**Folding camera drone for first-time pilots**

**Who and why**
- A consumer electronics brand wants a foldable camera quadcopter for teenagers and travellers. It is built under contract and sold with the brand's existing remote.
- Buyers want steady pictures and something that goes in a day bag. They will crash it and lose patience with repairs.

**Volume and cost**
- 100,000 a year.
- Factory cost of at most US$28 for the aircraft with battery, for an US$89 retail kit.

**In the air**
- Hovers for 12 minutes on a charge.
- Full lift at least 1.5 times its weight at nominal battery voltage.
- Under 200 g ready to fly.
- Holds its position outdoors by satellite and sends 1080p video to a phone.
- Before take-off, the user can set the camera anywhere from level to straight down.
- Dry weather, up to 35 °C.

**In the bag and in the hand**
- Folds into 165 × 150 × 70 mm with its propellers on.
- Each arm opens and folds with no more than 3 N at its end, and stays put in both positions.
- The battery comes out without tools. A broken blade is changed with a small screwdriver.
- Charges within 3 hours from any 5 V supply, through the USB Micro-B lead the brand already ships.

**Rough use**
- A landing puts 10 N on any one foot.
- The power button survives a 30 N press.

**The maker**
- A contract moulder and assembler of electronic toys.
- No mould may have more than one side slide.
- Assembly is by hand on a bench line.

## Design

**What twelve minutes and a day bag ask for**

I budget 150 g, or 0.37 N per rotor in hover. My item estimates are less kind: body 40, arms 55, propellers 10, boards 19, camera 5 and pack 40 make 169 g. I check against both figures. Landing is the worst load on the structure: 10 N at a front leg, 85 mm from its hinge, is 0.85 N m.

1. **Large, slow rotors.** Each rotor is 126 mm across. For the same lift, ideal hover power goes as one over the diameter, so direct-driven 75 mm propellers would need 1.7 times the power and a cell of about 2.4 Ah. The rotor axes stand 142 mm apart fore and aft, which leaves 16 mm between the blade circles.

2. **One cell.** A 3.7 V, 1.4 Ah pouch cell holds 5.2 Wh. Hover at 22 W for 12 minutes takes 4.4 Wh. A second 31 g cell would bring 169 g to the 200 g limit.

**Turning a big rotor with a cheap motor**

3. **Brushed coreless motors with gears.** Brushless motors last longer, but each needs a three-phase controller, and the cost aim rules out four. An 8.5 × 23 mm brushed motor needs one transistor and a diode. It lies along the arm and drives a 48-tooth crown gear through an 11-tooth pinion, 4.36 to 1.
   - At full power the rotor takes 6.8 mN m at 8,500 rpm. The motor gives 6.8 / 4.36 = 1.6 mN m, plus losses, at 37,000 rpm.
   - Voltage: 3.7 × 37/50 for speed plus 2.9 A × 0.3 ohm is 3.6 V, just inside the cell's 3.7 V before any drop in the leads and the transistor.
   - The controller limits each motor to 3 A and cuts it when its rotor is blocked.
   - Dots above and slots below let the rotor's wash cool the can.

4. **A steel shaft in two ball bearings.** A collar takes the lift into the upper bearing. A shim picked at assembly leaves 0.05 mm of end float, so the teeth keep some backlash when the rotor drops.

5. **Blades that fold by themselves.** Two nylon blades swing on 3 mm posts, and spinning throws them out. At full speed each pulls about 20 N (0.8 g at 31 mm), so a screwed link ties the post tops together. Undoing its two screws frees a broken blade.

**Arms that must pass each other**

6. **Upright front hinges, leaning rear hinges.** With four upright hinges the arms collide. If the rear arm folds first, its rotor, which reaches z 39.7, meets the front arm at z 27.5. If the front arm folds first, its leg meets the rear arm. I lean the rear hinges 13°, so a rear pod drops about 83.5 × sin 120° × sin 13° = 16 mm as it swings forward and passes underneath. The rear arms fold first, by 120°; the front arms follow, by 110°.

7. **Hinge posts moulded on the shells.** Half of each post is on the upper shell and half on the lower, and a screw draws them together. This needs no separate pin. The rear posts taper by 14° a side, more than they lean, so they leave the mould straight up without a slide. In front, 0.85 N m over a 7.4 mm shoulder puts about 115 N on each shoulder's edge.

8. **Detents on the part that carries the board.** Springs and balls would add eight loose pieces to a hand line. Instead, four tapered fingers on the battery tunnel press into notches in the arm roots. They are moulded 0.4 mm past their seats, so they always press. Thrust has little leverage on a rear arm: 0.7 N × sin 13° is 0.16 N at the pod.

**Body, pack and camera**

9. **Battery at the tail.** It offsets the camera and nose, and slides out backward. A latch in the case floor catches the belly. The charger and Micro-B socket are in the pack, so the aircraft needs no charging port, but the pack must come out to charge.

10. **Camera tilt by hand.** A servo would cost money and mass for a view that is set before take-off. The head turns on two stubs, each with an O-ring squeezed from 1.0 to 0.8 mm for friction. Stops meet the cradle at level and at 90° down.

11. **Boards and leads.** The main board lies on the tunnel, the satellite module under the roof with its patch upward, and the video board in the belly. Arm leads run inside the arms, pass the hinge posts and end in plugs. The rear leads have loops that pay out as the arms fold.

**Making it**

- ABS, injection moulded: shells, tunnel, button, arms, covers, pod caps, camera housing and cradle, pack case. At this volume moulding gives hinges, latch and bosses in the same shot. Only the cradle, pack tray and hub need a slide, one each.
- PA6, moulded: pinion, hub, link and blades. Acetal, moulded: crown gear, which runs dry against the nylon.
- Polycarbonate, moulded: nose insert, camera window, second lens. TPE, moulded: rear feet.
- Rotor shaft: cold headed stainless wire with rolled knurls and groove, and only the journals ground. At 400,000 a year this wastes less than turning.
- Contact blades: stamped brass. Cell guard and barometer foam: die cut.
- Main and lamp boards: FR4, placed and reflowed.
- Bought: motors, bearings, shims, O-rings, cell, protection board, cameras, satellite and video modules, antennas, connectors, switch and 46 thread-forming screws.

**Putting it together**

1. Close the camera round its cradle and screw it under the nose.
2. Fit the downward camera, antennas, video board, nose lamp and insert in the lower shell.
3. Build each arm from below: upper bearing, shaft with gear and shim, motor, lamp, cover. Add the cap, then press on the hub with the shaft on an anvil through the cover, so that no force passes the bearings.
4. Set the arms on their posts and lower the tunnel. Ramps spring its fingers aside.
5. Screw down the main board and plug in the leads.
6. Plug in the satellite module with the top held above, close the body with six screws from below, and slide in the pack.

For service, those six screws open the body, and three or four open an arm.

**Check against the brief**

- Hover, 12 minutes: to be tested. It uses 85% of the cell at 22 W. At the hover speed of 6,400 rpm the lift is 4 × 0.7 × (6,400/8,500)² = 1.6 N, enough for 162 g, so 169 g would eat into the reserve.
- Lift, 1.5 times weight: 2.8 N calculated, 1.9 times at 150 g and 1.7 times at 169 g. This leaves out the drop in the leads and transistor, which must be worked out first. To be tested.
- Under 200 g: met on estimate, at 150 to 169 g.
- Position hold and 1080p video: modules are provided; to be tested.
- The brand's remote: open. The main board has a radio, but the buyer must still name the remote's protocol.
- Steady pictures: not shown. There is no gimbal or damper; if test flights show shake, the camera needs a damped mount.
- Camera, level to straight down: met, 0 to 90°.
- Dry weather, up to 35 °C: nothing is sealed, and dry weather asks for no seals; motor temperature to be tested.
- Folded size, 165 × 150 × 70 mm: met, about 148 × 135 × 61 mm with the blades laid back.
- Arm force up to 3 N, and staying put: not shown. I estimate 1 to 2.6 N, depending on friction, but on rigid supports a rear finger could take it past 3 N. Its stiffness must be worked out, then the force tested.
- Battery without tools, blade with a screwdriver: met. The latch needs up to about 10 N if its root proves rigid.
- Charge in 3 hours: to be tested before release, by timing a full charge from a 0.5 A port. The pack has a switching charger that draws at most 0.5 A, because a plain linear one would ask too much of such a port at 0.7 A, and at 0.5 A would take 2.8 hours before the tail-off. At 90% efficiency and a mean 3.9 V, the switching charger gives the cell 5 × 0.5 × 0.9 / 3.9 = 0.58 A. 1.4 Ah / 0.58 A is 2.4 hours, which leaves 0.6 hours for the tail-off.
- 10 N on a foot, 30 N on the button: to be tested, including the switch. Before that, the stress in the front posts needs a sum. No stop spares the switch, so its maker must confirm 30 N.
- US$28: not costed; parts and labour must be priced before tooling. Brushed motors, one cell, moulded hinges and detents, and hand tilt serve it.
- One slide per mould: met, three moulds have one and the rest none.
- 100,000 a year, hand assembly: the processes suit it, but the bench time per drone is still to be worked out.

Trade-offs I accept:
- The rear detent fingers rely on their supports giving a little. On rigid ones the strain could reach about 3%, too much for ABS that is bent repeatedly. This stays open: the give must be calculated, and the fingers thinned if it is too small. First samples must also be cycled to look for set.
- Hinge play of 0.1 mm allows about 1 mm of movement at a pod.
- Motor plugs rated at 3 A carry 2.9 A at full power. That rating is for AWG 22 wire, thicker than these 0.8 mm leads, so JST's figure for the thinner wire is needed, or a larger plug.
- The drone stands about 5° nose up, with about 2 mm under its tail, of which the hinge play can take half.

design.py (build123d, millimetres) builds the pieces and their assembly, and ends with product, the parts list, where each made piece names the folder of its shop programs. Its other words: bodies: what moves as one, the first standing still; joins: how the copies of a body hold; joints: a tree, each at 0 in the pose drawn; stops: copies that meet at the end of a range; couples: gears, screws, belts and cables; followers: pushed along until they touch; cables: drawn only; order: each copy with the way it comes from, and how far; show: about six seconds of the product at work; limbs: a latch, tab or flap that bends as part of its piece; yearly: how many are made in a year; spec: the ratings, loads, sizes and flows of such a product; drives: what moves each axis; tools: tool points with their payload; balances: it walks, flies, swims or balances. Part 1 of 3:

FILE: design.py
"""Folding camera quadcopter with four geared coreless drives. The nose points to -y; left is +x."""
from functools import cache
from math import acos, asin, atan2, cos, degrees, hypot, pi, radians, sin, tan

from build123d import *


CUT, KEEP = Mode.SUBTRACT, Mode.INTERSECT
UP = (Align.CENTER, Align.CENTER, Align.MIN)
DOWN = (Align.CENTER, Align.CENTER, Align.MAX)
SIDES = (1, -1)
FAR = 140

# Moulding, and thread-forming screws: diameter, pilot, clearance, counterbore
WALL, THIN, RIB, PLAY, GRIP = 1.2, 1.0, 1.1, 0.1, 0.05
DRAFT, RIB_DRAFT, SHUT_OFF = 1.0, 0.6, 3.2
BODY_SCREW, BODY_PILOT, BODY_CLEAR, BODY_SINK = 1.7, 1.35, 2.0, 3.7
ARM_SCREW, ARM_PILOT, ARM_CLEAR, ARM_SINK = 1.4, 1.1, 1.6, 3.0

# Body: heights, and the left half of its plan at the lip (x, y, corner radius)
BELLY, SEAM, WAIST, CHIN, LIP, SLOT_TOP = 12, 23.3, 27, 30.7, 39.8, 42.5
FLOOR = BELLY + WALL
PLAN = [(0, -78.4, 120), (16.8, -76.8, 5), (23.4, -70.4, 5), (28.8, -30, 4.5), (18.8, -12, 6), (18, 40, 4), (0, 41.8, 120)]
BELLY_PLAN = [(19.3, -45.6, 3.5), *PLAN[-2:]]
TRAY_PLAN = [*PLAN[:4], (17, -22, 4.5)]
SIDE_LEAN, TRAY_LEAN, BELLY_LEAN, BELLY_EDGE = 3, 9, 1.5, 2.2
# The roof: y, height, half width to the crease
ROOF = [(-81, 44.3, 16.8), (-58, 49.9, 17.4), (-35, 53.1, 18), (-10, 53.9, 17.2), (17, 53.3, 16.3), (46, 51.4, 15.5)]
CROWN, FACET = 0.8, 20
CHIN_RISE = [(-80, 38.3), (-55, CHIN)]
SLOT_END, STEP_Y, STEP_R, EAR_T = -68.5, -8, 3, 2.2
PANEL = [(0, -38.6, 60), (14.7, -37.4, 5.5), (14.2, 33.8, 2.5), (10.4, 33.8, 2), (7.4, 30.6, 2)]
GROOVE_W, GROOVE_DEEP = 0.5, 0.3
BUTTON_Y, BUTTON_D, BUTTON_TOP, TAB_Z, TAB_L, PEG_D, STROKE = -19, 10, 54, 51.2, 15, 2.4, 0.25
NOSE_SCREW, NOSE_SEAT = (19.2, -52), 35.8
VENTS = [(x, -19.5) for x in range(-12, 13, 3)]

# Arms, each drawn about its rotor's axis with x outward and its underside on z = 0
ARM_W, ARM_H, ARM_WALL, COVER_T, ARM_EDGE = 12, 11, 1.1, 1.2, 0.7
POD_D, POD_H, TOWER_D, TOWER_TOP = 20, 13, 7.4, 15.4
DOT_D, DOT_PITCH, DOT_ROW, DOT_FIRST, DOT_COLUMNS = 1.1, 2.6, 2.9, -15, 8
LUG_D, LUG_TOP, LUG_FOOT_D, LUG_SPLIT, LUG_SEAT, LUG_PILOT = 3.3, 8.4, 4.8, 2.9, 1.5, 5.7
SIDE_LUGS, END_LUG = [(-8.6, 7), (-8.6, -7)], (11.1, 0)
ROOT_SCREW = (-57, 0)
LEG_X, LEG_TOP_W, LEG_TIP_W = 3.5, 7, 5
FOOT_D, FOOT_H, FOOT_PEG_D, FOOT_PEGS = 17, 1.8, 2, [(0, 5.8), (0, -5.8)]
CAP_TOP, CAP_WINDOWS, CAP_WINDOW_W, CAP_WINDOW_R = 16.4, 5, 4.2, 6.5


class Front:
    """The front arm and its upright hinge."""
    # Hinge in plan, height of the underside, direction from x, hinge to rotor, side step of the root, swing, lean of the hinge
    pivot, z, angle, length, crank, fold, lean = (24.5, -35.5), 27.5, -27.5, 79.5, 0, 110, 0
    # Middle of the root above the underside, half its thickness; radii of the root, the post and the post's shoulder
    hinge_z, half, root_r, post_r, shoulder_r = 7.1, 3.9, 5.4, 2.5, 3.7
    # Hinge to cover, heights of the hinge screw's seat and of the pocket's floor, direction of the stowed blades from the arm
    open_end, seat, ear, tuck = 6.5, 29.4, WAIST, 190
    # Detent: lift of the nose out of its notch, slope of the open notch's flanks, direction of the nose from the hinge
    lift, slope, facing = 0.8, 40, 180
    screws = [*SIDE_LUGS, END_LUG, ROOT_SCREW]


class Rear:
    """The cranked rear arm. Its hinge leans, so that the pod dips under the front arm."""
    pivot, z, angle, length, crank, fold, lean = (25.5, 21.5), 14.5, 33, 83.5, 3.5, -120, 13
    hinge_z, half, root_r, post_r, shoulder_r = 6.8, 2.8, 6.2, 2.4, 4.3
    open_end, seat, ear, tuck = 12.5, 17, 15.6, 150
    lift, slope, facing = 1, 28, 208
    screws = [*SIDE_LUGS, ROOT_SCREW]


SHOULDER_R, ROOT_GAP, CRANK_RUN = 7.5, 0.4, 22
SHOULDER_PLAN = [(15, 14), (28.6, 14, 2.5), (33.4, 24.6, 3), (15, 40)]
SHOULDER_TOP = [(12, 28.6, 26.4, 25.6), (41, 34.2, 28, 26.6)]  # y; heights at the wall, the pivot and the rim
SPIGOT_D, SPIGOT_L, SPIGOT_TAPER, LEAD_IN = 3.2, 0.9, 10, 0.3  # the upper half of each post nests in the lower
ROOT_WEB = 2  # the walls of a rear arm are so much thicker at its root
# Detents: radius of the nose, slopes of the folded notch (the way out, the other side), and how far the free finger reaches past its seat.
NOSE_R, FOLDED_SLOPES, PRELOAD, NOSE_RAMP = 0.8, (15, 48), 0.4, 1.4
FINGER_ROOT, FINGER_X, FINGER_TIP_X, FINGER_TOP = -17.1, (16.4, 20.3), (17, 18.9), 39.5  # front finger: its faces at root and tip
REAR_FINGER_ROOT, REAR_FINGER_TIP, REAR_FINGER_T, BEAK_H = 31.2, 17.4, 1.5, 3.2  # rear finger: ends, thickness at the tip, height of the nose
FRONT_STOP, OPEN_STOP, FOLD_STOP = 0.8, -1.1, 0.55  # degrees between each stop face and the flank that meets it
CHEEK_STOP, STOP_T, STOP_LEAN, SKIRT_END = 21, 2.2, 20, 3.4

# Drive: 8523 coreless motor, module 0.3 pinion and crown gear, MR52 bearings
MOTOR_D, MOTOR_L, MOTOR_X, MOTOR_Z, MOTOR_SHAFT, MOTOR_SHAFT_L, MOTOR_KNURL = 8.5, 23, -10, 5.55, 1, 4, 1.05
SADDLES = [DOT_FIRST + 0.5 * DOT_PITCH, DOT_FIRST - 5.5 * DOT_PITCH]
MOTOR_VENTS, MOTOR_VENT_W, ANVIL_D = (-3.1, 0, 3.1), 1.9, 2.4
MODULE, PINION_TEETH, CROWN_TEETH, PRESSURE_ANGLE, SHIFT, BACKLASH = 0.3, 11, 48, 20, 0.1, 0.1
RATIO = CROWN_TEETH / PINION_TEETH
PINION_X, PINION_L, CROWN_IN, CROWN_OUT, SPOKES = -9, 2.8, 6.9, 7.9, 5
BEARING_D, BEARING_W, BEARING_RELIEF, LOW_BEARING = 5, 2.5, 4.2, 1.5
# The shim is picked from 0.1 to 0.4 in steps of 0.05, so that the rotor comes down on it with 0.04 of backlash left in the mesh
SHIM_T, END_FLOAT = 0.25, 0.05
HIGH_BEARING = POD_H - ARM_WALL
SHAFT_D, GEAR_SEAT_D, SHAFT_END_D, SHAFT_TOP, COLLAR_D, COLLAR_T, SHAFT_GROOVE_D = 2, 2.1, 1.7, 22, 2.8, 0.7, 1.4
GEAR_HUB = (LOW_BEARING + BEARING_W + SHIM_T + END_FLOAT, HIGH_BEARING - COLLAR_T)

# Propeller
NECK_Z, NECK_D, NECK_SCREW_Z, PLATE_Z, BLADE_Z, ROOT_T = 17, 6.2, 18.3, 19, 21.85, 2.1
HUB_W, HUB_BLOCK, POST_X, POST_D, LINK_T, LINK_SEAT = 6.4, 2.9, 6.2, 3, 2.2, 1
PLATE_TOP, POST_TOP = BLADE_Z - ROOT_T / 2 - PLAY, BLADE_Z + ROOT_T / 2 + PLAY
BLADE_L, BLADE_ROOT_D, BLADE_LAND, BLADE_SWING = 56.5, 6, 0.55, (-97, 94)
# Along the blade: distance from the pivot, leading edge, trailing edge, pitch, thickness, camber
BLADE_ROWS = [(1.8, 2.2, -2.2, 0, 1.7, 0), (4.5, 3.3, -3.8, 6, 1.6, 0.05), (8, 4.9, -7.4, 18, 1.5, 0.4),
              (11.5, 6.5, -9.6, 22, 1.3, 0.7), (16, 7.6, -9.2, 20, 1.25, 0.8),
              (30, 6.7, -7.8, 15, 1.1, 0.6), (45, 5.7, -6.2, 11.5, 1, 0.4), (57.5, 4.9, -4.9, 10, 0.9, 0.3)]

# Camera, drawn about its tilt axis
TILT_Y, TILT_Z, TILT = -58, 20.3, 90
HEAD_W, HEAD_H, HEAD_R, HEAD_L, BEZEL = 18.6, 13.6, 2.4, 9.5, 1
LENS_X, LENS_D, SECOND_X, SECOND_D = -2, 6, 4.6, 4.6
BARREL_D, BARREL_IN, BARREL_OUT, BRIDGE_Z, BRIDGE_FRONT, BRIDGE_BACK = 11.6, 9.6, 17, 7.7, -4, 8
STUB_D, STUB_IN, RING_SEAT_D, RING_X, CHEEK_X = 4.6, 8.2, 3.2, 7.55, 5.6
HEAD_PEG_D, HEAD_PEGS = 1.3, [(x, z) for x in (-7, 7) for z in (-4.5, 4.5)]
CRADLE_SCREW, CAMERA_LEAD, LEAD_DROP, WINDOW_GATE = (11.6, -52.6), (0, -48.4), 2.8, (2.8, 3.9)
FLEX_T, FLEX_WAY, FLEX_SLOT = 0.3, 7.6, 1.6  # the way of the camera's flex tail, 21 contacts at 0.3, 6.6 wide

# Battery, tunnel and boards
PACK_W, PACK_FRONT, PACK_BACK, PACK_Z, PACK_SEAM, PACK_TOP = 27.6, -10, 45, 13.4, 27, 31.3
PACK_KEY, PACK_NOSE, PACK_EAR = 2.5, (1.4, 3.5), 1.4
CELL, CELL_Y, CELL_Z = (25, 44, 13), 20.7, 16.5
LATCH_ROOT, LATCH_TIP, LATCH_W, BARB_L, BARB_H, LATCH_PLAY, LATCH_T = 24, 37, 12, 4.5, 1, 0.25, 1.9
GUARD_W, GUARD_FRONT, GUARD_BACK, GUARD_T = 19, 19, 41, 0.8
CONTACT_X, CONTACT_T, CONTACT_Y, CONTACT_W, CONTACT_Z, CONTACT_TIP = 3.5, 0.8, -13.5, 3.4, 23, -4.5
CONTACT_SLOT = (CONTACT_T + 0.1, CONTACT_W + 0.9)
PACK_BOARD, PACK_BOARD_Y, PACK_BOARD_Z = (21, 6), -5.8, 20.5
USB, USB_PLAY, CHARGE_LAMP_X = (7.5, 5, 2.5), 0.45, 6.2  # USB Micro-B socket: width, depth, height
DECK, DECK_W, DECK_NECK, DECK_FRONT, DECK_BACK, DECK_RIB = 31.6, 34.2, 29.8, -25, 38.6, -16.4
PILLAR, STILT, STILT_BACK, STILT_FOOT, STILT_SEAT = (15.65, -3), (15.6, 34.1), 38.4, 20, 14.3  # the deck stands on pillars in front, on stilts behind
WIRE_WAY, BAY_X, BAY_WALL = (16, 10.5), PACK_W / 2 + 0.15, 1.4
BOARD_Z, BOARD_T, BOARD_W, BOARD_FRONT, BOARD_BACK = 36, 1, 30, -26.6, 37.6
BOARD_TOP = BOARD_Z + BOARD_T
BOARD_SCREWS = [(s * 11.6, y) for s in SIDES for y in (-20.6, 34)]
ARM_SOCKETS = [(s * 11.6, y) for y in (-10.6, 4.8) for s in SIDES]
VIDEO_SOCKET, GPS_SOCKET, LAMP_SOCKET, RADIO_SOCKET, BAROMETER = (-3.6, -23.95), (0, 9.55), (3.9, -23.95), (6.7, 32.5), (10.6, 27)
SWITCH_H, PLUG_HEAD, MODULE_L, FOAM_T = 1.5, 2, 3.6, 3
GPS_Y, GPS_Z, GPS_HOLE_X, GPS_LOOP = 26, 44.8, 11.2, -16
VIDEO_Y, VIDEO_Z, VIDEO_HOLE_X, DOWN_CAMERA_Y = -32, 20, 11.5, -31
CAMERA_SOCKET, FLOW_SOCKET, WIFI_SOCKET, FLEX_SOCKET_H = (0, -8.6), (1.5, 8.6), (-10.8, -6.5), 3.5  # on the video board
LAMP_L, LAMP_W, LAMP_T, LAMP_X, LAMP_Z, LED_X, LAMP_PADS = 14, 9.4, 1, -44.5, 2.7, 2.2, [(-3.6, 1.3), (-3.6, -1.3)]  # pads: plus, minus
NOSE_LAMP_Y, NOSE_LAMP_Z = -66, 40.6


def rise(run, angle):
    return abs(run) * tan(radians(angle))


def polar(r, angle, about=(0, 0)):
    return (about[0] + r * cos(radians(angle)), about[1] + r * sin(radians(angle)))


def whole(half):
    """A symmetric outline from its left half."""
    return [*half, *[(-x, *rest) for x, *rest in reversed(half) if x]]


def both(points):
    """An outline and its mirror image."""
    return [[(s * x, *rest) for x, *rest in points] for s in SIDES]


def twin(spot):
    return [(s * spot[0], spot[1]) for s in SIDES]


def rect(x0, x1, y0, y1, r=0):
    return [(x0, y0, r), (x1, y0, r), (x1, y1, r), (x0, y1, r)]


def outline(points, z=0.0, inset=0.0):
    """The closed line through (x, y, corner radius) at height z, moved inward by inset."""
    spots = [Vector(p[0], p[1], z) for p in points]
    hand = 1 if sum(a.cross(b).Z for a, b in zip(spots, spots[1:] + spots[:1])) > 0 else -1
    corners = []
    for k, spot in enumerate(spots):
        into, out = (spot - spots[k - 1]).normalized(), (spots[(k + 1) % len(spots)] - spot).normalized()
        turn = atan2(into.cross(out).Z, into.dot(out))
        spot = spot + Vector(0, 0, hand).cross(into + out).normalized() * (inset / cos(turn / 2))
        r = points[k][2] - inset * (1 if turn * hand > 0 else -1) if points[k][2:] and points[k][2] else 0
        run = r * tan(abs(turn) / 2)
        corners.append((spot - into * run, spot + (out - into).normalized() * (r / cos(turn / 2) - r), spot + out * run))
    edges = []
    for (start, middle, end), after in zip(corners, corners[1:] + corners[:1]):
        if (end - start).length > 1e-5:
            edges.append(Edge.make_three_point_arc(start, middle, end))
        if (after[0] - end).length > 1e-5:
            edges.append(Edge.make_line(end, after[0]))
    return Wire(edges)


def pad(outlines, z0, z1, draft=DRAFT, inset=0.0, mode=Mode.ADD, on=Plane.XY):
    """Extrudes one outline or several from z0 to z1, narrowing by the draft."""
    outlines = outlines if isinstance(outlines[0], list) else [outlines]
    if draft:
        add([Solid.make_loft([on * outline(o, z0, inset), on * outline(o, z1, inset + rise(z1 - z0, draft))], ruled=True)
             for o in outlines], mode=mode)
    else:
        add([Solid.extrude(on * Face(outline(o, z0, inset)), on.z_dir * (z1 - z0)) for o in outlines], mode=mode)


def boss(spots, d, z0, z1, draft=RIB_DRAFT, mode=Mode.ADD, on=Plane.XY):
    """Round bosses of diameter d at z0, narrowing toward z1."""
    with Locations(*[Plane(on.from_local_coords((x, y, z0)), z_dir=on.z_dir * (z1 - z0)) for x, y in spots]):
        if draft:
            Cone(d / 2, d / 2 - rise(z1 - z0, draft), abs(z1 - z0), align=UP, mode=mode)
        else:
            Cylinder(d / 2, abs(z1 - z0), align=UP, mode=mode)


def hole(spots, d, z0, z1, draft=0.0, on=Plane.XY):
    boss(spots, d, z0, z1, draft, CUT, on)


def pilot(spots, d, z0, z1):
    """Drafted holes for thread-forming screws, d across where the thread bites."""
    hole(spots, d + 0.1, z0, z1, DRAFT)


def across(profile, half=FAR, mode=CUT):
    """Extrudes a side view (y, z) right across."""
    pad(profile, -half, half, 0, mode=mode, on=Plane.YZ)


def turned(profile, mode=Mode.ADD):
    """Revolves a section (r, z) about z."""
    revolve(Plane.XZ * Face(outline(profile)), Axis.Z, mode=mode)


def paired(shape):
    return [shape, shape.mirror(Plane.YZ)]


def rotor_spot(arm):
    return polar(arm.crank, arm.angle + 90, polar(arm.length, arm.angle, arm.pivot))


def arm_place(arm, side=1):
    x, y = rotor_spot(arm)
    return Location((side * x, y, arm.z), (0, 0, 90 + side * (arm.angle - 90)))


def hinge_plane(arm):
    """In the left arm's own frame: the middle of its root, square to the hinge."""
    return Plane((-arm.length, -arm.crank, arm.hinge_z), (1, 0, 0), (0, -sin(radians(arm.lean)), cos(radians(arm.lean))))


def body_hinge(arm):
    return Plane(arm_place(arm) * hinge_plane(arm).location)


def cone_angle(arm):
    """Posts and roots taper by more than they lean, so that they leave the mould upright."""
    return arm.lean + DRAFT


def notch_axis(arm, w=0, fold=0, deeper=0.0):
    """On the hinge plane, w along the hinge: the middle of a nose in the notch that faces the body at this angle of folding, moved in by deeper."""
    radius = arm.root_r - (w + arm.half) * tan(radians(cone_angle(arm)))
    return (*polar(radius + NOSE_R - arm.lift - deeper, arm.facing - arm.angle - fold), w)


def notch(arm, w, fold):
    """The V of that notch; the folded arm leaves its notch by a gentler flank."""
    slopes = [FOLDED_SLOPES[s * fold < 0] if fold else arm.slope for s in SIDES]
    flanks = [arm.facing - arm.angle - fold + s * (90 - slope) for s, slope in zip(SIDES, slopes)]
    middle, half = sum(flanks) / 2, (flanks[0] - flanks[1]) / 2
    foot = polar(-NOSE_R / sin(radians(half)), middle, notch_axis(arm, w, fold))
    return hinge_plane(arm) * outline([(*foot, 0.5), polar(4, flanks[0], foot), polar(5, middle, foot), polar(4, flanks[1], foot)], w)


def flank(arm, y):
    """How steeply the side of the arm at y runs from its root to the full bar."""
    return degrees(atan2(y + arm.crank, CRANK_RUN) - (1 if y > 0 else -1) * asin(arm.root_r / hypot(y + arm.crank, CRANK_RUN)))


# ---------------------------------------------------------------- Body

def roof(drop=0.0):
    """All under the arched top and its side facets."""
    with BuildPart() as part:
        sections = []
        for y, top, crease in ROOF:
            z, eave = top - drop - CROWN, top - drop - CROWN - rise(40 - crease, FACET)
            arch = Edge.make_three_point_arc((-crease, y, z), (0, y, top - drop), (crease, y, z))
            corners = [(crease, y, z), (40, y, eave), (40, y, 0), (-40, y, 0), (-40, y, eave), (-crease, y, z)]
            sections.append(Face(Wire([arch, *(Edge.make_line(a, b) for a, b in zip(corners, corners[1:]))])))
        loft(sections)
    return part.part


def shoulder(wall=0.0):
    """The left fairing over a rear hinge, or the room inside it."""
    with BuildPart() as part:
        sections = []
        for y, inner, middle, outer in SHOULDER_TOP:
            sweep_up = Edge.make_three_point_arc((14, y, inner + 1.2 - wall * 1.2), (Rear.pivot[0], y, middle - wall), (35, y, outer - wall))
            corners = [sweep_up @ 1, (35, y, 0), (14, y, 0), sweep_up @ 0]
            sections.append(Face(Wire([sweep_up, *(Edge.make_line(a, b) for a, b in zip(corners, corners[1:]))])))
        loft(sections, ruled=True)
        pad(SHOULDER_PLAN, SEAM - 2 * wall, 40, 2, wall, KEEP)
    return part.part


@cache
def upper_skin(wall=0.0):
    """The outside of the upper shell; with a wall, the room inside it."""
    with BuildPart() as part:
        low = SEAM - 2 * wall
        pad(whole(PLAN), low, 58, SIDE_LEAN, wall - rise(LIP - low, SIDE_LEAN))
        add(roof(wall * 1.1), mode=KEEP)
        add(paired(shoulder(wall)))
    return part.part


def stop_line(shift=0.0):
    """Two points on the front side of the open front arm, moved forward by shift."""
    way = Front.angle + flank(Front, -ARM_W / 2) + FRONT_STOP
    touch = polar(Front.root_r + 0.15 + shift, way - 90, Front.pivot)
    return polar(-8, way, touch), polar(25, way, touch)


def fork_window(grow=0.0):
    """Plan of the left rear fork's opening: its two sides are the stops of the arm."""
    # The mouth runs out to both stops, with no frame round it
    opened, folded = Rear.angle + flank(Rear, ARM_W / 2) + OPEN_STOP, Rear.angle + Rear.fold + flank(Rear, -ARM_W / 2) + FOLD_STOP
    back, front = polar(Rear.root_r + 0.6 + grow, opened + 90, Rear.pivot), polar(Rear.root_r + 0.35 + grow, folded - 90, Rear.pivot)
    return [(16, Rear.pivot[1] - 4.2 - grow), polar(2.9, folded, front), polar(14, folded, front),
            (60, 8), polar(16, opened, back), polar(-1, opened, back), (16, Rear.pivot[1] + 3.4 + grow)]


def hinge_post(arm, way, far):
    """Half of a hinge post on the left of the body, with its shoulder running to the height far; way is 1 for the upper shell's."""
    plane, split = body_hinge(arm), arm.z + arm.hinge_z
    face = arm.half + PLAY * (way > 0)  # the two shoulders carry the rotor's tilting moment
    with BuildPart() as part:
        boss([arm.pivot], 2 * arm.shoulder_r + 2 * rise(far - split, DRAFT), far, split, DRAFT)
        boss([(0, 0)], 30, way * face, -way * 12, 0, CUT, plane)
        reach = face + 0.2
        boss([(0, 0)], 2 * (arm.post_r + rise(reach, cone_angle(arm))), way * reach, -way * 1.2, cone_angle(arm), on=plane)
        boss([arm.pivot], 20, split, split - way * 5, 0, CUT)
        if way > 0:
            boss([arm.pivot], SPIGOT_D, split, split - SPIGOT_L, SPIGOT_TAPER)
        else:
            hole([arm.pivot], SPIGOT_D + PLAY, split, split - SPIGOT_L - PLAY, SPIGOT_TAPER)
    return part.part


def panel_groove():
    with BuildPart() as part:
        pad(whole(PANEL), 45, 60, 0, -GROOVE_W / 2)
        pad(whole(PANEL), 45, 60, 0, GROOVE_W / 2, CUT)
        add(roof(GROOVE_DEEP), mode=CUT)
    return part.part


def upper_openings(grow=0.0):
    """What is open under the upper shell's rim: the nose, its slot, the fork windows and the battery's mouth."""
    with BuildPart() as part:
        across([(-FAR, 0), (STEP_Y + grow + 0.3, 0), (STEP_Y + grow, SEAM),
                (STEP_Y - 1.5 + grow, LIP + grow, STEP_R + grow), (SLOT_END + 0.6 + grow, LIP + grow),
                (SLOT_END + grow, SLOT_TOP + grow, 1), (-FAR, SLOT_TOP + grow)], mode=Mode.ADD)
        pad(rect(-PACK_W / 2, PACK_W / 2, 38, FAR), PACK_TOP + 0.3 + grow, SEAM - 3, -SHUT_OFF, -0.3 - grow)
        with BuildPart(mode=Mode.PRIVATE) as window:
            pad(fork_window(grow + 0.3), SEAM - 3, 32, 0)
            boss([(0, 0)], 80, Rear.half + 0.35 + grow, 20, 0, CUT, body_hinge(Rear))
        add(paired(window.part))
    return part.part


def make_upper_shell():
    with BuildPart() as inside:
        add(paired(hinge_post(Front, 1, 52)) + paired(hinge_post(Rear, 1, 30)))
        # Bosses for the nose screws, the satellite module and the button's tab
        boss(twin(NOSE_SCREW), 4.4, 52, NOSE_SEAT + WALL, DRAFT)
        boss(twin((GPS_HOLE_X, GPS_Y)), 3.7, 55, GPS_Z + BOARD_T)
        boss([(0, BUTTON_Y + TAB_L)], 4, 55, TAB_Z + THIN)
        boss([(0, BUTTON_Y + TAB_L)], PEG_D, TAB_Z + THIN, TAB_Z - 1, 0)
        pad(both(fork_key(THIN)), 34, SEAM, 0, PLAY)
        pad(both(fork_key()), SEAM, SEAM - 3, inset=PLAY)
        with BuildPart(mode=Mode.PRIVATE) as limit:
            add(upper_skin(WALL / 2))
            pad(rect(-40, 40, -70, 40), 15, SEAM, 0)
        add(limit.part, mode=KEEP)
    with BuildPart() as part:
        add(upper_skin())
        add(upper_skin(WALL), mode=CUT)
        add(upper_openings(), mode=CUT)
        add(panel_groove(), mode=CUT)
        add(inside.part)
        hole([(0, BUTTON_Y)], BUTTON_D + 0.5, 50, 60)
        pilot(twin(Front.pivot), BODY_PILOT, Front.z + Front.hinge_z - SPIGOT_L, 44)
        pilot(twin(Rear.pivot), BODY_PILOT, Rear.z + Rear.hinge_z - SPIGOT_L, Rear.seat + 8.5)
        pilot(twin(NOSE_SCREW), BODY_PILOT, NOSE_SEAT + WALL, NOSE_SEAT + 11)
        pilot(twin((GPS_HOLE_X, GPS_Y)), BODY_PILOT, GPS_Z + BOARD_T, GPS_Z + 6)
    return part.part


def belly(wall=0.0, top=CHIN + 1):
    with BuildPart() as part:
        pad(whole(BELLY_PLAN), top, BELLY + wall, BELLY_LEAN, wall - rise(LIP - SEAM, SIDE_LEAN) - rise(top - SEAM, BELLY_LEAN))
        fillet(part.faces().sort_by(Axis.Z)[0].edges(), BELLY_EDGE - wall)
    return part.part


def tray(wall=0.0):
    """The nose's underside with the ears of the front hinges; with a wall, the room inside the nose."""
    with BuildPart() as part:
        pad(whole(TRAY_PLAN), LIP + 2 * wall, WAIST - EAR_T, TRAY_LEAN, wall - rise(2 * wall, TRAY_LEAN))
        (y0, z0), (y1, z1) = CHIN_RISE
        lift = wall * 1.05
        across([(y0, 0), (y0, z0 + lift), (y1, z1 + lift), (y1, 0)])
        inner, outer = stop_line(STOP_T)
        if wall:
            pad(rect(-40, 40, y1, 0), 0, CHIN + lift, 0, mode=CUT)
            pad(whole([stop_line(wall + 0.4)[0], stop_line(wall + 0.4)[1], (45, 0)]), CHIN, LIP + 5, mode=CUT)
        else:
            pad(whole([inner, outer, (45, y1 - 10)]), WAIST - EAR_T - 1, CHIN, STOP_LEAN, mode=CUT)
    return part.part


def lower_room(wall=WALL, grow=0.0, lean=RIB_DRAFT):
    """All that is open from above in the lower shell."""
    with BuildPart() as part:
        add([belly(wall, LIP + 3), tray(wall)])
        inner, outer = stop_line(grow / 10)
        pad(whole([inner, outer, (FAR, outer[1]), (FAR, 0)]), LIP + 1, WAIST - grow, lean, -0.02)
        across([(STEP_Y - 3 - grow, LIP + 1), (STEP_Y - grow - 0.2, SEAM - grow), (FAR, SEAM - grow), (FAR, LIP + 1)], mode=Mode.ADD)
        pad(both(fork_window(grow)), SEAM + 1, Rear.ear - grow, lean)
        pad(rect(-PACK_W / 2, PACK_W / 2, 36, FAR), FLOOR - grow, SEAM + 1, -SHUT_OFF, -0.2 - grow)
    return part.part


def flex_slot(y):
    return rect(-FLEX_WAY / 2, FLEX_WAY / 2, y - FLEX_SLOT / 2, y + FLEX_SLOT / 2, 0.5)


def lower_sinks():
    """Counterbores of the six shell screws and of the stilts' screws"""
    with BuildPart() as part:
        for spot, seat in ((Front.pivot, Front.seat), (Rear.pivot, Rear.seat), (NOSE_SCREW, NOSE_SEAT)):
            boss(twin(spot), BODY_SINK + 0.15, seat - 7, seat)
        boss(twin(STILT), ARM_SINK + 0.15, STILT_SEAT - 7, STILT_SEAT)
    return part.part


def fork_hollow():
    """Cores the rear arm's stop, and leaves it a closed box on the belly's wall"""
    x, y = Rear.pivot
    return [(19.2, y + 6.3), (x - 4.9, y + 6.3), (x - 1.9, y + 9.3), (19.2, y + 12.9)]


def fork_key(out=0.0):
    """A lip of the upper shell, in that box: it ties the stop to the top of the post"""
    start, tip, end = (Vector(point) for point in fork_hollow()[1:])
    way = (tip - start).normalized()
    return [(tip.X + way.X * t, tip.Y + way.Y * t) for t in (-1.5, out)] + [(end.X, end.Y + 1.3 * t) for t in (out, -1.5)]


def make_lower_shell():
    """Belly, chin, the ears of the front hinges and the lower halves of the rear forks."""
    with BuildPart() as part:
        add([belly(), tray()])
        boss(twin(Front.pivot), 2 * Front.shoulder_r + 1.4, WAIST, WAIST - EAR_T, 0)
        pad(both(SHOULDER_PLAN), SEAM, Rear.ear - WALL, 2)
        add(lower_room(), mode=CUT)
        pad(both(fork_hollow()), SEAM + 1, Rear.ear, mode=CUT)
        for arm in (Front, Rear):
            add(paired(hinge_post(arm, -1, arm.ear - 0.4)))
        with BuildPart(mode=Mode.PRIVATE) as web:  # ties each front post to the wall that stops its arm
            pad([(SKIRT_END - 0.4, -Front.root_r - 1), (SKIRT_END - 0.4, 0), (0, 1.5), (-8, 0), (-8, -Front.root_r - 1)],
                -Front.hinge_z - 0.8, -Front.half - 0.2, RIB_DRAFT, on=body_hinge(Front))
            add(belly(WALL - 0.2, LIP), mode=CUT)
        add(paired(web.part))
        with BuildPart():  # struts from those walls to the nose screws' bosses
            (x, y), (wall_x, wall_y) = NOSE_SCREW, polar(12.2, Front.angle, stop_line(WALL)[0])
            pad(both([(wall_x - 1, wall_y), (wall_x + 0.6, wall_y - 0.8), (x + 1.8, y + 1), (x + 0.2, y + 1.8)]),
                CHIN + 0.8, NOSE_SEAT + WALL - 0.2, RIB_DRAFT)
            add(tray(), mode=KEEP)
        # Screw bosses, the tunnel's pillars with their webs, and the battery's bay
        boss(twin(NOSE_SCREW), 6.2, CHIN + 0.8, NOSE_SEAT + WALL)
        with BuildPart():
            (x, front), back = PILLAR, REAR_FINGER_ROOT
            pad(both(rect(x - 1.75, x + 1.75, front - 2.3, front + 2.3)), FLOOR - 0.4, DECK, RIB_DRAFT)
            pad(both(rect(x, x + 5, front - 1.5, front + 1.5)), FLOOR - 0.4, SEAM, RIB_DRAFT)
            pad(both(rect(BAY_X - GRIP, x + 5, back, STILT_BACK + 3)), FLOOR - 0.4, STILT_FOOT, RIB_DRAFT)
            # The bay's walls shut the rear arms' leads away from the pack, and step down under the detents
            pad(both(rect(BAY_X, BAY_X + BAY_WALL, front, REAR_FINGER_TIP - 0.6)), FLOOR - 0.4, DECK - 0.2, RIB_DRAFT)
            pad(both(rect(BAY_X, BAY_X + BAY_WALL, front, back + 1)), FLOOR - 0.4, STILT_FOOT - 0.4, RIB_DRAFT)
            # Rails with a ramp at the mouth, and corner keys that stop a pack which is upside down
            rail = [(PACK_FRONT, FLOOR - 0.4), (PACK_FRONT, PACK_Z), (36, PACK_Z), (39, FLOOR - 0.1), (39, FLOOR - 0.4)]
            for s in SIDES:
                pad(rail, s * 8, s * 9, 0, on=Plane.YZ)
            foot = PACK_W / 2 - PACK_KEY + 0.4
            key = [(foot - 0.6, PACK_Z - 0.6), (foot + 3.2, PACK_Z + 3.2), (foot + 4, PACK_Z + 3.2), (foot + 4, PACK_Z - 0.6)]
            pad(both(key), -back, -42, 0, on=Plane.XZ)
            add(belly(WALL / 2, DECK + 1), mode=KEEP)
        boss(twin((VIDEO_HOLE_X, VIDEO_Y)), 3.8, FLOOR - 0.4, VIDEO_Z)
        # Slotted posts for the nose lamp, and the ribs behind the insert
        pad(both(rect(LAMP_L / 2 - 1.2, LAMP_L / 2 + 1.4, NOSE_LAMP_Y - 1.8, NOSE_LAMP_Y + 1.8)), CHIN + 4, NOSE_LAMP_Z + 2, RIB_DRAFT)
        pad(rect(-LAMP_L / 2 - 0.2, LAMP_L / 2 + 0.2, NOSE_LAMP_Y - 0.62, NOSE_LAMP_Y + 0.62),
            NOSE_LAMP_Z + 3, NOSE_LAMP_Z - LAMP_W / 2, RIB_DRAFT, mode=CUT)
        pad(both(rect(10, 11.2, -74.6, -72.2)), CHIN + 6.4, LIP + 1.5, RIB_DRAFT)
        add(lower_sinks(), mode=CUT)
        for arm in (Front, Rear):
            hole(twin(arm.pivot), BODY_CLEAR + 0.1, arm.z + arm.hinge_z, arm.seat - 0.2, DRAFT)
        hole(twin(NOSE_SCREW) + twin(CRADLE_SCREW), BODY_CLEAR, BELLY, LIP)
        pilot(twin(PILLAR), ARM_PILOT, DECK, DECK - 4.8)
        hole(twin(STILT), ARM_CLEAR + 0.2, STILT_FOOT, STILT_SEAT - 0.2, DRAFT)
        pilot(twin((VIDEO_HOLE_X, VIDEO_Y)), BODY_PILOT, VIDEO_Z, VIDEO_Z - 5)
        # Openings for the camera's lead, the downward camera, the vents and the battery's latch
        pad(flex_slot(CAMERA_LEAD[1]), CHIN - 1, CHIN + 3, 0, mode=CUT)
        hole([(0, DOWN_CAMERA_Y)], LENS_D + 0.2, BELLY - 1, FLOOR + 1)
        pad([rect(x - 0.7, x + 0.7, y - 4, y + 4, 0.7) for x, y in VENTS], BELLY - 1, FLOOR + 1, 0, mode=CUT)
        pad(rect(-LATCH_W / 2 - 1.8, LATCH_W / 2 + 1.8, LATCH_TIP - 12, LATCH_TIP + LATCH_PLAY, 1.5), BELLY - 1, FLOOR + 1, 0, mode=CUT)
    return part.part


def make_nose_insert():
    with BuildPart() as part:
        pad(whole(PLAN), LIP, SLOT_TOP - PLAY, inset=0.5)
        pad(whole(PLAN), LIP, LIP - 1, TRAY_LEAN, WALL + PLAY)  # the flange behind the lip
        for z in (SLOT_TOP, LIP - 2):
            pad(whole(PLAN), LIP, z, -DRAFT, 2 * WALL + PLAY, CUT)
            pad(rect(-40, 40, SLOT_END - 0.4, 60), LIP, z, -DRAFT, mode=CUT)
    return part.part


def make_power_button():
    with BuildPart() as part:
        boss([(0, 0)], BUTTON_D, TAB_Z, BUTTON_TOP, DRAFT)
        fillet(part.faces().sort_by(Axis.Z)[-1].edges(), 0.4)
        # Hollow underside, stem, and the tab that it springs on. The tab is far softer than the switch,
        # so it takes up the tolerance between shell and board either way
        hole([(0, 0)], BUTTON_D - 2 * WALL, TAB_Z, BUTTON_TOP - WALL, DRAFT)
        boss([(0, 0)], 2.6, BUTTON_TOP - WALL, BOARD_TOP + SWITCH_H, DRAFT)
        pad(rect(-1.8, 1.8, BUTTON_D / 2 - 0.8, TAB_L), TAB_Z, TAB_Z + THIN, 0)
        boss([(0, TAB_L)], 5.4, TAB_Z + THIN, TAB_Z - 1, 0)
        hole([(0, TAB_L)], PEG_D + PLAY, TAB_Z - 2, TAB_Z + 2)
    return part.part


def detent_spot(arm, w=0):
    """The middle of a free detent's nose, in the body's frame: the root bends its finger back by the preload."""
    return body_hinge(arm).from_local_coords(notch_axis(arm, w, deeper=PRELOAD))


def wedge(nose, base, front, back):
    """A detent's nose in plan, from the face of its finger at x = base, where it reaches from y = front to back."""
    ways = [atan2(nose.Y - y, nose.X - base) - s * asin(NOSE_R / hypot(nose.Y - y, nose.X - base)) for y, s in zip((front, back), SIDES)]
    apex = polar(NOSE_R / sin((ways[0] - ways[1]) / 2), degrees(sum(ways) / 2), (nose.X, nose.Y))
    return [(base, back), (*apex, NOSE_R), (base, front)]


def front_cheek():
    """Closes the left front arm's pocket and stops the folded arm; its finger reaches forward, thinner and lower toward the nose"""
    nose, (inner, outer), wall = detent_spot(Front), FINGER_X, DECK_W / 2 + 1.4
    end, base, sides = nose.Y - 1.8, FINGER_TIP_X[1] - 0.2, (nose.Y - 1.6, nose.Y + 1.6)
    plan = [(inner, -10), (inner, FINGER_ROOT), *[(x, end) for x in FINGER_TIP_X],
            (outer, FINGER_ROOT), (CHEEK_STOP, -15.5), (CHEEK_STOP + 0.3, -13), (wall, -12), (wall, -10)]
    with BuildPart() as part:
        pad(plan, DECK, FINGER_TOP, RIB_DRAFT)
        pad(plan, DECK, WAIST, RIB_DRAFT)
        across([(FINGER_ROOT + 0.8, WAIST), (FINGER_ROOT - 11, DECK), (end - 1, DECK), (end - 1, WAIST)])
        across([(STEP_Y - 5, FINGER_TOP + 1), (STEP_Y, FINGER_TOP - STEP_R), (STEP_Y, FINGER_TOP + 1)])  # under the round of the upper shell's step
        pad(rect(wall - 1.5, wall - 0.15, FINGER_ROOT + 1, -10.5), WAIST, WAIST - 2.5, 0)  # it stands on the belly's wall and keys inside it
        pad(wedge(nose, base, *sides), DECK + NOSE_RAMP, FINGER_TOP - 1, RIB_DRAFT)
        # The nose's foot is a ramp, so that the finger springs back as the tunnel goes down beside the root
        loft([Face(outline(wedge(nose - Vector(back, 0), base - back, *sides), z)) for back, z in ((0, DECK + NOSE_RAMP), (0.6, DECK))], ruled=True)
    return part.part


def rear_finger():
    """The stilt at the deck's left rear corner, and the finger that reaches forward from it; its nose lies along the cone of the root"""
    half, root, tip = DECK_W / 2, REAR_FINGER_ROOT, REAR_FINGER_TIP
    low, high = (detent_spot(Rear, s * BEAK_H / 2) for s in (-1, 1))
    with BuildPart() as part:
        sections = []
        for z, face in ((DECK, half), (high.Z, half + 0.15), (STILT_FOOT, half + 0.1)):
            lean, end = rise(DECK - z, RIB_DRAFT), rise(DECK - z, SHUT_OFF)
            back = STILT_BACK - end
            sections.append(Face(outline([(half - REAR_FINGER_T + lean, tip + end), (face, tip + end), (face, back - 2),
                                          (face - 1.6, back), (BAY_X + lean, back), (BAY_X + lean, root)], z)))
        loft(sections, ruled=True)
        loft([Face(outline(wedge(at, half - 0.2, tip + front, tip + back), at.Z)) for at, front, back in ((low, 1.1, 4.6), (high, 0.8, 5))], ruled=True)
    return part.part


def make_battery_tunnel():
    """The deck over the battery, with the cheeks and the four detent fingers of the arms"""
    half, neck, inner, back = DECK_W / 2, DECK_NECK / 2, FINGER_X[0], CONTACT_Y - CONTACT_W / 2
    with BuildPart() as part:
        pad(whole([(neck, DECK_FRONT, 2), (neck, FINGER_ROOT, 0.7), (inner + PLAY, FINGER_ROOT, 0.7), (inner + PLAY, FINGER_ROOT - 1),
                   (half, FINGER_ROOT - 1), (half, DECK_BACK, 2)]), DECK, DECK + WALL, 0)
        add(paired(front_cheek()) + paired(rear_finger()))
        pad(rect(-half, half, DECK_RIB - 0.6, DECK_RIB + 0.6), DECK + WALL, BOARD_Z - 0.3, RIB_DRAFT)  # from cheek to cheek
        # The pack's stops and the wall that backs the contact blades both run out to the cheeks; two ribs hold each blade upright
        pad(both(rect(7, inner + 0.4, PACK_FRONT - 1.9, PACK_FRONT - LATCH_PLAY)), DECK, WAIST, RIB_DRAFT)
        pad(rect(-inner - 0.4, inner + 0.4, back - 1.5, back), DECK, WAIST + 0.2, RIB_DRAFT)
        pad(rect(-6, 6, back - 1.5, back), DECK, CONTACT_Z, RIB_DRAFT)
        slot = CONTACT_SLOT[0] / 2
        for s in SIDES:
            pad(both(rect(CONTACT_X + s * slot, CONTACT_X + s * (slot + RIB), back - 0.5, CONTACT_Y + 1)), DECK, CONTACT_Z + 1, RIB_DRAFT)
        boss(BOARD_SCREWS, 3.9, DECK + WALL, BOARD_Z)
        pilot(BOARD_SCREWS, BODY_PILOT, BOARD_Z, DECK - 0.1)
        hole(twin(PILLAR), ARM_CLEAR + 0.2, DECK - 1, DECK + WALL + 1)
        hole(twin(STILT), ARM_PILOT, STILT_FOOT, STILT_FOOT + 5)
        # Funnelled slots for the blades, notches for the rear arms' leads and over their fingers, and lightening windows
        pad(both(rect(CONTACT_X - slot, CONTACT_X + slot, back, CONTACT_TIP + 0.3)), DECK, DECK + WALL, -15, mode=CUT)
        pad(both(rect(WIRE_WAY[0] - 1.8, half + 2, WIRE_WAY[1] - 2.4, WIRE_WAY[1] + 2.4, 0.8)), DECK - 1, DECK + 2, 0, mode=CUT)
        pad(both(rect(BAY_X - 0.6, half + 2, REAR_FINGER_TIP - 0.6, REAR_FINGER_ROOT, 0.8)), DECK, DECK + 2, 0, mode=CUT)
        pad([rect(-9, 9, y, y + 12, 2) for y in (0, 16)], DECK - 1, DECK + 2, 0, mode=CUT)
    return part.part


# ---------------------------------------------------------------- Arms

def bar_plan(arm, start):
    """Plan of the left arm's bar, from start beyond the pivot to the pod."""
    x = -arm.length
    spread = 0.5 if arm is Rear else 0  # the rear bar ends a little wider than its tongue
    edge = lambda y: (x + start, y - (CRANK_RUN - start) * tan(radians(flank(arm, y))) + (spread if y > 0 else -spread) * (CRANK_RUN - start) / 14)
    return [edge(-ARM_W / 2), (x + CRANK_RUN, -ARM_W / 2), (-4, -ARM_W / 2), (-4, ARM_W / 2), (x + CRANK_RUN, ARM_W / 2), edge(ARM_W / 2)]


def arm_room(arm, wall=ARM_WALL):
    """The channel and the gear room, open downward."""
    with BuildPart() as part:
        start = arm.open_end - ARM_WALL - 0.3 if arm is Front else SHOULDER_R + ROOT_GAP
        (x, front), *bar, (_, back) = bar_plan(arm, start)
        web, r = (ROOT_WEB, ARM_WALL + 1.5) if arm is Rear else (0, 0)
        pad([(x, front + web, r), *bar, (x, back - web, r)], COVER_T - 1, ARM_H - wall, DRAFT, wall - rise(1, DRAFT))
        boss([(0, 0)], POD_D - 2 * wall + 2 * rise(1, DRAFT), COVER_T - 1, POD_H - wall, DRAFT)
    return part.part


def root_relief(arm, grow=0.0):
    """The room under the root, where the leads pass the post."""
    x = -arm.length
    with BuildPart() as part:
        if arm is Front:  # the front wall runs on behind the body's stop and hides the leads
            skirt = -arm.root_r + ARM_WALL - grow
            pad([(x - 60, -40), (x + SKIRT_END + grow, -40), (x + SKIRT_END + grow, skirt),
                 (x + arm.open_end + grow, skirt - 0.2), (x + arm.open_end + grow, 40), (x - 60, 40)], -1, 15, RIB_DRAFT)
        else:  # the walls run up to the tongue at a slope, with no step to crack from
            foot, head = x + arm.open_end + grow, x + SHOULDER_R + 1 + grow
            pad([(x - 60, -12), (foot + rise(12 + COVER_T, SHUT_OFF), -12), (foot, COVER_T), (head, 8), (head, 25), (x - 60, 25)],
                -40, 40, 0, on=Plane.XZ)
        boss([(0, 0)], 2 * FAR, -arm.half + grow, 50, 0, CUT, hinge_plane(arm))
    return part.part


def rear_tongue():
    """The flat root of a rear arm, which turns in the fork."""
    r, back, front = Rear.root_r, flank(Rear, ARM_W / 2) + 90, flank(Rear, -ARM_W / 2) + 270
    turn = (front - back) / 4
    nose = [(*polar(r / cos(radians(turn)), back + k * turn), r) for k in (1, 3)]
    with BuildPart() as part:
        pad([polar(11, back - 90, polar(r, back)), *nose, polar(10, front + 90, polar(r, front))],
            -Rear.half, Rear.half, cone_angle(Rear), on=hinge_plane(Rear))
    return part.part


def arm_bore(arm, way):
    """One half of the waisted bore for the post; the rear one is a funnel, the front one has a lead-in."""
    with BuildPart() as part:
        reach = arm.half + 0.5
        boss([(0, 0)], 2 * (arm.post_r + PLAY + rise(reach, cone_angle(arm))), way * reach, 0, cone_angle(arm), on=hinge_plane(arm))
        if arm is Front:
            boss([(0, 0)], 2 * (arm.post_r + PLAY + LEAD_IN + 0.5), way * reach, way * (arm.half - 1), 45, on=hinge_plane(arm))
    return part.part


def arm_seats(arm):
    """Bearing seat, screw pilots and notches for the cover's lugs: all open downward"""
    with BuildPart() as part:
        boss([(0, 0)], BEARING_D - GRIP, HIGH_BEARING - 1, HIGH_BEARING + BEARING_W, 0)
        boss([(0, 0)], BEARING_D + 0.6, HIGH_BEARING - 0.05, HIGH_BEARING + 0.3, 45)
        boss(arm.screws[:-1], LUG_FOOT_D + 2 * PLAY, 0, LUG_SPLIT, 0)
        boss(arm.screws, ARM_PILOT, 0, LUG_SEAT + LUG_PILOT, 0)
    return part.part

@cache
def left_arm(arm):
    with BuildPart() as part:
        if arm is Front:
            turn = (90 - flank(arm, ARM_W / 2)) / 2
            barrel = [(*polar(arm.root_r / cos(radians(turn)), 180 + s * turn, (-arm.length, 0)), arm.root_r) for s in (-1, 1)]
            pad([*bar_plan(arm, 0)[1:-1], *barrel], COVER_T, ARM_H)
        else:
            pad(bar_plan(arm, SHOULDER_R + ROOT_GAP), COVER_T, ARM_H)
        top = part.faces().sort_by(Axis.Z)[-1]
        fillet([e for e in top.edges() if abs((e @ 1 - e @ 0).X) > 1], ARM_EDGE)
        if arm is Rear:
            add(rear_tongue())
        with BuildPart() as pod:
            boss([(0, 0)], POD_D, COVER_T, POD_H, DRAFT)
            boss([(0, 0)], TOWER_D, POD_H, TOWER_TOP, 0)
            chamfer(pod.faces().sort_by(Axis.Z)[-1].edges(), 0.3)
            boss(arm.screws[:-1], LUG_D, LUG_SPLIT, LUG_TOP, DRAFT)
        add(arm_room(arm), mode=CUT)
        add(root_relief(arm), mode=CUT)
        # Motor saddles, lamp clamps and the boss of the root screw
        inner, roof_z = ARM_W / 2 - ARM_WALL / 2, ARM_H - ARM_WALL / 2
        with BuildPart() as saddles:
            pad([rect(x - RIB / 2, x + RIB / 2, -inner, inner) for x in SADDLES], roof_z, MOTOR_Z + 0.6, RIB_DRAFT)
            hole([(0, MOTOR_Z)], MOTOR_D + GRIP, MOTOR_X, MOTOR_X - MOTOR_L, on=Plane.YZ)  # the can is glued in
        pad([rect(x - RIB / 2, x + RIB / 2, s * 3.4, s * inner) for x in (LAMP_X - 6, LAMP_X + 6) for s in SIDES],
            roof_z, LAMP_Z + LAMP_T + GRIP, RIB_DRAFT)
        boss([ROOT_SCREW], LUG_D + 0.1, roof_z, LUG_SPLIT)
        add(arm_seats(arm), mode=CUT)
        if arm is Front:
            hole([END_LUG], ARM_CLEAR, LUG_TOP, LUG_SEAT + LUG_PILOT)
        hole([(0, 0)], BEARING_RELIEF, POD_H, TOWER_TOP + 1)
        with BuildSketch(Plane.XY.offset(POD_H - ARM_WALL - 0.5)):  # vents under the cap's windows
            with PolarLocations(CAP_WINDOW_R + 1, CAP_WINDOWS):
                RectangleRounded(1.8, CAP_WINDOW_W - 0.8, 0.6)
        extrude(amount=2, mode=CUT)
        add([arm_bore(arm, 1), arm_bore(arm, -1)], mode=CUT)
        for fold in (0, arm.fold):  # detent notches, open and folded
            loft([Face(notch(arm, s * (arm.half + 0.2), fold)) for s in SIDES], ruled=True, mode=CUT)
        with Locations((DOT_FIRST - DOT_PITCH * (DOT_COLUMNS - 1) / 2, 0, ARM_H - ARM_WALL - 0.5)):
            with GridLocations(DOT_PITCH, DOT_ROW, DOT_COLUMNS, 3):
                Cylinder(DOT_D / 2, 2, align=UP, mode=CUT)
    return part.part


def mirrored(shape):
    with BuildPart() as part:
        add(shape)
        mirror(about=Plane.XZ, mode=Mode.REPLACE)
    return part.part


def make_left_front_arm():
    return left_arm(Front)


def make_right_front_arm():
    return mirrored(left_arm(Front))


def make_left_rear_arm():
    return left_arm(Rear)


def make_right_rear_arm():
    return mirrored(left_arm(Rear))


def cover_sinks(arm):
    with BuildPart() as part:
        boss(arm.screws, ARM_SINK, -1, LUG_SEAT, 0)
    return part.part


@cache
def arm_cover(arm):
    """The left arm's floor: lower bearing, motor saddles and vents, lamp seat and window."""
    with BuildPart() as part:
        pad(bar_plan(arm, arm.open_end + 0.3), COVER_T, 0, 8)
        boss([(0, 0)], POD_D, COVER_T, 0, 8)
        boss(arm.screws, LUG_FOOT_D, 0, LUG_SPLIT, 0)
        # The pilot in the pod, the bearing's boss, saddles and stops for the motor, and the lamp's seat
        with BuildPart() as pilot:
            boss([(0, 0)], POD_D - 2 * ARM_WALL - 0.15, COVER_T, COVER_T + 1.2, 4)
            hole([(0, 0)], POD_D - 2 * ARM_WALL - 2.3, COVER_T, COVER_T + 2)
            pad(rect(-12, -4, -12, 12), 0, 4, 0, mode=CUT)
        boss([(0, 0)], BEARING_D + 2.3, COVER_T, LOW_BEARING + BEARING_W, DRAFT)
        half = LAMP_W / 2
        with BuildPart() as saddles:
            pad([rect(x - RIB / 2, x + RIB / 2, -half, half) for x in SADDLES], COVER_T, 3.7, RIB_DRAFT)
            hole([(0, MOTOR_Z + GRIP)], MOTOR_D, MOTOR_X, MOTOR_X - MOTOR_L, on=Plane.YZ)  # the screws draw these onto the can
        pad([rect(x, x + WALL, -2.4, 2.4) for x in (MOTOR_X + GRIP, MOTOR_X - MOTOR_L - WALL - 0.3)], COVER_T, 3.2, 0)
        for s in SIDES:
            end = LAMP_X + s * (LAMP_L / 2 + PLAY)
            pad(rect(end, end + s * THIN, -half, half), COVER_T, LAMP_Z + LAMP_T, 0)
            pad(rect(end - s * 0.9, end, -half, half), COVER_T, LAMP_Z, 0)
        hole([(0, 0)], BEARING_D - GRIP, LOW_BEARING, 6)
        hole([(0, 0)], BEARING_D + 0.6, LOW_BEARING + BEARING_W + 0.05, LOW_BEARING + BEARING_W - 0.3, 45)
        hole([(0, 0)], BEARING_RELIEF, THIN, 6)
        hole([(0, 0)], ANVIL_D, -1, 2)  # a 2 mm anvil backs the shaft while the hub is pressed on
        # The rotor's wash comes in by the dots, passes round the can and leaves here
        pad([rect(SADDLES[1] + 1.5, SADDLES[0] - 1.5, y - MOTOR_VENT_W / 2, y + MOTOR_VENT_W / 2, 0.8) for y in MOTOR_VENTS], -1, 2, 0, mode=CUT)
        pad(rect(LAMP_X, LAMP_X + 2 * LED_X, -1.6, 1.6, 1), -1, 2, 0, mode=CUT)
        add(cover_sinks(arm), mode=CUT)
        hole(arm.screws, ARM_CLEAR, 0, LUG_SPLIT)
        if arm is Rear:
            hole(FOOT_PEGS, FOOT_PEG_D, -1, 2)
        else:
            with BuildSketch(Plane.XY.offset(COVER_T)):  # ribs carry the leg's moment to the pod's wall
                with PolarLocations(5.8, 5, -120, 240, endpoint=True):
                    Rectangle(5, RIB)
            extrude(amount=2.4)
            pad(rect(LEG_X - LEG_TOP_W / 2, LEG_X + LEG_TOP_W / 2, -LEG_TOP_W / 2, LEG_TOP_W / 2, 1.5),
                0, -arm.z, degrees(atan2(LEG_TOP_W - LEG_TIP_W, 2 * arm.z)))
            pad(rect(LEG_X - 6, LEG_X + LEG_TIP_W / 2 - THIN, -1.55, 1.55), -arm.z, 0, 0.5, mode=CUT)  # the leg is a channel, open toward the body
    return part.part


def make_front_arm_cover():
    return arm_cover(Front)


def make_left_rear_cover():
    return arm_cover(Rear)


def make_right_rear_cover():
    return mirrored(arm_cover(Rear))


def make_rear_foot():
    with BuildPart() as part:
        boss([(0, 0)], FOOT_D, 0, -FOOT_H, 5)
        fillet(part.faces().sort_by(Axis.Z)[0].edges(), 0.8)
        boss(FOOT_PEGS, FOOT_PEG_D - GRIP, 0, COVER_T + 0.8, 0)
        chamfer(part.faces().group_by(Axis.Z)[-1].edges(), 0.3)
    return part.part


def make_pod_cap():
    """A windowed dome that only looks like the bell of a brushless motor."""
    r, seat = POD_D / 2 - 0.25, (TOWER_D + PLAY) / 2
    with BuildPart() as part:
        turned([(1.9, TOWER_TOP), (1.9, CAP_TOP), (5.4, CAP_TOP, 2), (r - 0.4, POD_H + 1.7, 1),
                (r, POD_H), (r - 1.1, POD_H), (r - 1.3, POD_H + 0.9), (5.9, TOWER_TOP - 0.35),
                (5, TOWER_TOP - 0.35), (4.8, POD_H + 0.4), (seat, POD_H + 0.4), (seat, TOWER_TOP)])
        with BuildSketch(Plane.XY.offset(POD_H - 1)):
            with PolarLocations(CAP_WINDOW_R + 3, CAP_WINDOWS):
                RectangleRounded(6, CAP_WINDOW_W, 1.4)
        extrude(amount=6, mode=CUT)
    return part.part


# ---------------------------------------------------------------- Drive

def involute(angle):
    return tan(angle) - angle


def pinion_half_tooth(r):
    """Half the angle of a pinion's tooth at radius r, and the pressure angle there."""
    alpha = radians(PRESSURE_ANGLE)
    there = acos(min(1, MODULE * PINION_TEETH / 2 * cos(alpha) / r))
    return (pi / 2 + 2 * SHIFT * tan(alpha)) / PINION_TEETH + involute(alpha) - involute(there), there


PINION_R = MODULE * (PINION_TEETH / 2 + SHIFT)
CROWN_ROOT = MOTOR_Z + PINION_R + 1.3 * MODULE


def make_pinion():
    root, base, tip = PINION_R - 1.25 * MODULE, MODULE * PINION_TEETH / 2 * cos(radians(PRESSURE_ANGLE)), PINION_R + 0.9 * MODULE
    at = lambda r, k, s: polar(r, 360 * k / PINION_TEETH + s * degrees(pinion_half_tooth(r)[0]))
    with BuildPart() as part:
        with BuildSketch():
            with BuildLine():
                for k in range(PINION_TEETH):
                    for s in SIDES:
                        Line(at(root, k, s), at(base, k, s))
                        ThreePointArc(at(base, k, s), at((base + tip) / 2, k, s), at(tip, k, s))
                    Line(at(tip, k, -1), at(tip, k, 1))
                    Line(at(root, k, 1), at(root, k + 1, -1))
            make_face()
            Circle((MOTOR_SHAFT - 0.03) / 2, mode=CUT)
        extrude(amount=PINION_L)
    return part.part


def crown_tooth(r):
    """A face gear's tooth at radius r: the rack that the pinion rolls on there."""
    rolling = r / RATIO
    half_tooth, angle = pinion_half_tooth(rolling)
    half = lambda z: rolling * (pi / PINION_TEETH - half_tooth) - BACKLASH / 2 + (z - MOTOR_Z - rolling) * tan(angle)
    tip, root = MOTOR_Z + PINION_R - 0.7 * MODULE, CROWN_ROOT + 0.05
    return Face(Wire.make_polygon([(r, -half(tip), tip), (r, half(tip), tip), (r, half(root), root), (r, -half(root), root)]))


def make_crown_gear():
    with BuildPart() as tooth:
        loft([crown_tooth(CROWN_IN), crown_tooth(CROWN_OUT)], ruled=True)
    with BuildPart() as part:
        with BuildSketch(Plane.XY.offset(CROWN_ROOT)):
            Circle(CROWN_OUT + 0.2)
            Circle(CROWN_IN - 0.8, mode=CUT)
            with PolarLocations(CROWN_IN / 2, SPOKES):
                Rectangle(CROWN_IN - 1, 1.4)
        extrude(amount=ARM_WALL)
        boss([(0, 0)], 4.1, CROWN_ROOT, GEAR_HUB[0])
        boss([(0, 0)], 4.1, CROWN_ROOT, GEAR_HUB[1])
        with PolarLocations(0, CROWN_TEETH, 180 / CROWN_TEETH):
            add(tooth.part)
        hole([(0, 0)], GEAR_SEAT_D - GRIP, *GEAR_HUB)
    return part.part


def shaft_profile(stock=0.0):
    r, end, under = SHAFT_D / 2 + stock, SHAFT_END_D / 2, GEAR_HUB[1]
    return [(0, LOW_BEARING), (r - 0.3, LOW_BEARING), (r, LOW_BEARING + 0.3), (r, GEAR_HUB[0] + 0.5), (GEAR_SEAT_D / 2, GEAR_HUB[0] + 0.8),
            (GEAR_SEAT_D / 2, under), (COLLAR_D / 2, under), (COLLAR_D / 2, HIGH_BEARING), (r, HIGH_BEARING),
            (r, NECK_Z - 0.3), (end, NECK_Z), (end, SHAFT_TOP - 0.3), (end - 0.3, SHAFT_TOP), (0, SHAFT_TOP)]


SHAFT_GROOVE = (NECK_SCREW_Z - 0.4, NECK_SCREW_Z + 0.4)


def make_rotor_shaft():
    """The collar takes the lift, the groove the hub's screw."""
    # The gear's seat and the hub's end are knurled, and drawn plain
    with BuildPart() as part:
        turned(shaft_profile())
        turned(rect(SHAFT_GROOVE_D / 2, SHAFT_D, *SHAFT_GROOVE), CUT)
    return part.part


# ---------------------------------------------------------------- Propeller

HUB_SCREW_L = 3
NECK_FLAT = SHAFT_GROOVE_D / 2 + HUB_SCREW_L - 0.2  # the screw's tip reaches the groove before its head seats


def make_hub():
    """The block between the posts stops the folded blades."""
    posts = twin((POST_X, 0))
    with BuildPart() as part:
        with BuildSketch(Plane.XY.offset(PLATE_Z)):
            SlotCenterToCenter(2 * POST_X, HUB_W)
        extrude(amount=PLATE_TOP - PLATE_Z)
        boss([(0, 0)], NECK_D, PLATE_Z, NECK_Z, 0)
        pad(rect(-1.5, 1.5, 1.5, NECK_FLAT), PLATE_TOP, NECK_Z)
        pad(rect(-HUB_BLOCK, HUB_BLOCK, -HUB_W / 2 + 0.3, HUB_W / 2 - 0.3, 0.5), PLATE_TOP, POST_TOP, 0)
        with Locations(*[(*post, PLATE_TOP) for post in posts]):  # room for the gate mark on each blade's root
            Cylinder(BLADE_ROOT_D / 2 + 0.7, ROOT_T + 1, align=UP, mode=CUT)
        boss(posts, POST_D, PLATE_TOP, POST_TOP, 0)
        hole(posts, ARM_PILOT, PLATE_Z, POST_TOP)
        hole([(0, 0)], SHAFT_END_D - GRIP, NECK_Z, SHAFT_TOP)
        hole([(0, NECK_SCREW_Z)], ARM_PILOT, 0, -HUB_W, on=Plane.XZ)
    return part.part


def make_hub_link():
    eyes = twin((POST_X, 0))
    with BuildPart() as part:
        with BuildSketch():
            SlotCenterToCenter(2 * POST_X, HUB_W)
            with GridLocations(0, 2.1, 1, 2):
                RectangleRounded(7, 1.1, 0.4, mode=CUT)
        extrude(amount=LINK_T - 0.4)
        fillet(part.faces().sort_by(Axis.Z)[-1].outer_wire().edges(), 0.4)
        boss(eyes, 5.2, LINK_T - 0.5, LINK_T, 5)
        hole(eyes, ARM_SINK + 0.1, LINK_SEAT, LINK_T)
        hole(eyes, ARM_CLEAR, 0, LINK_T)
    return part.part
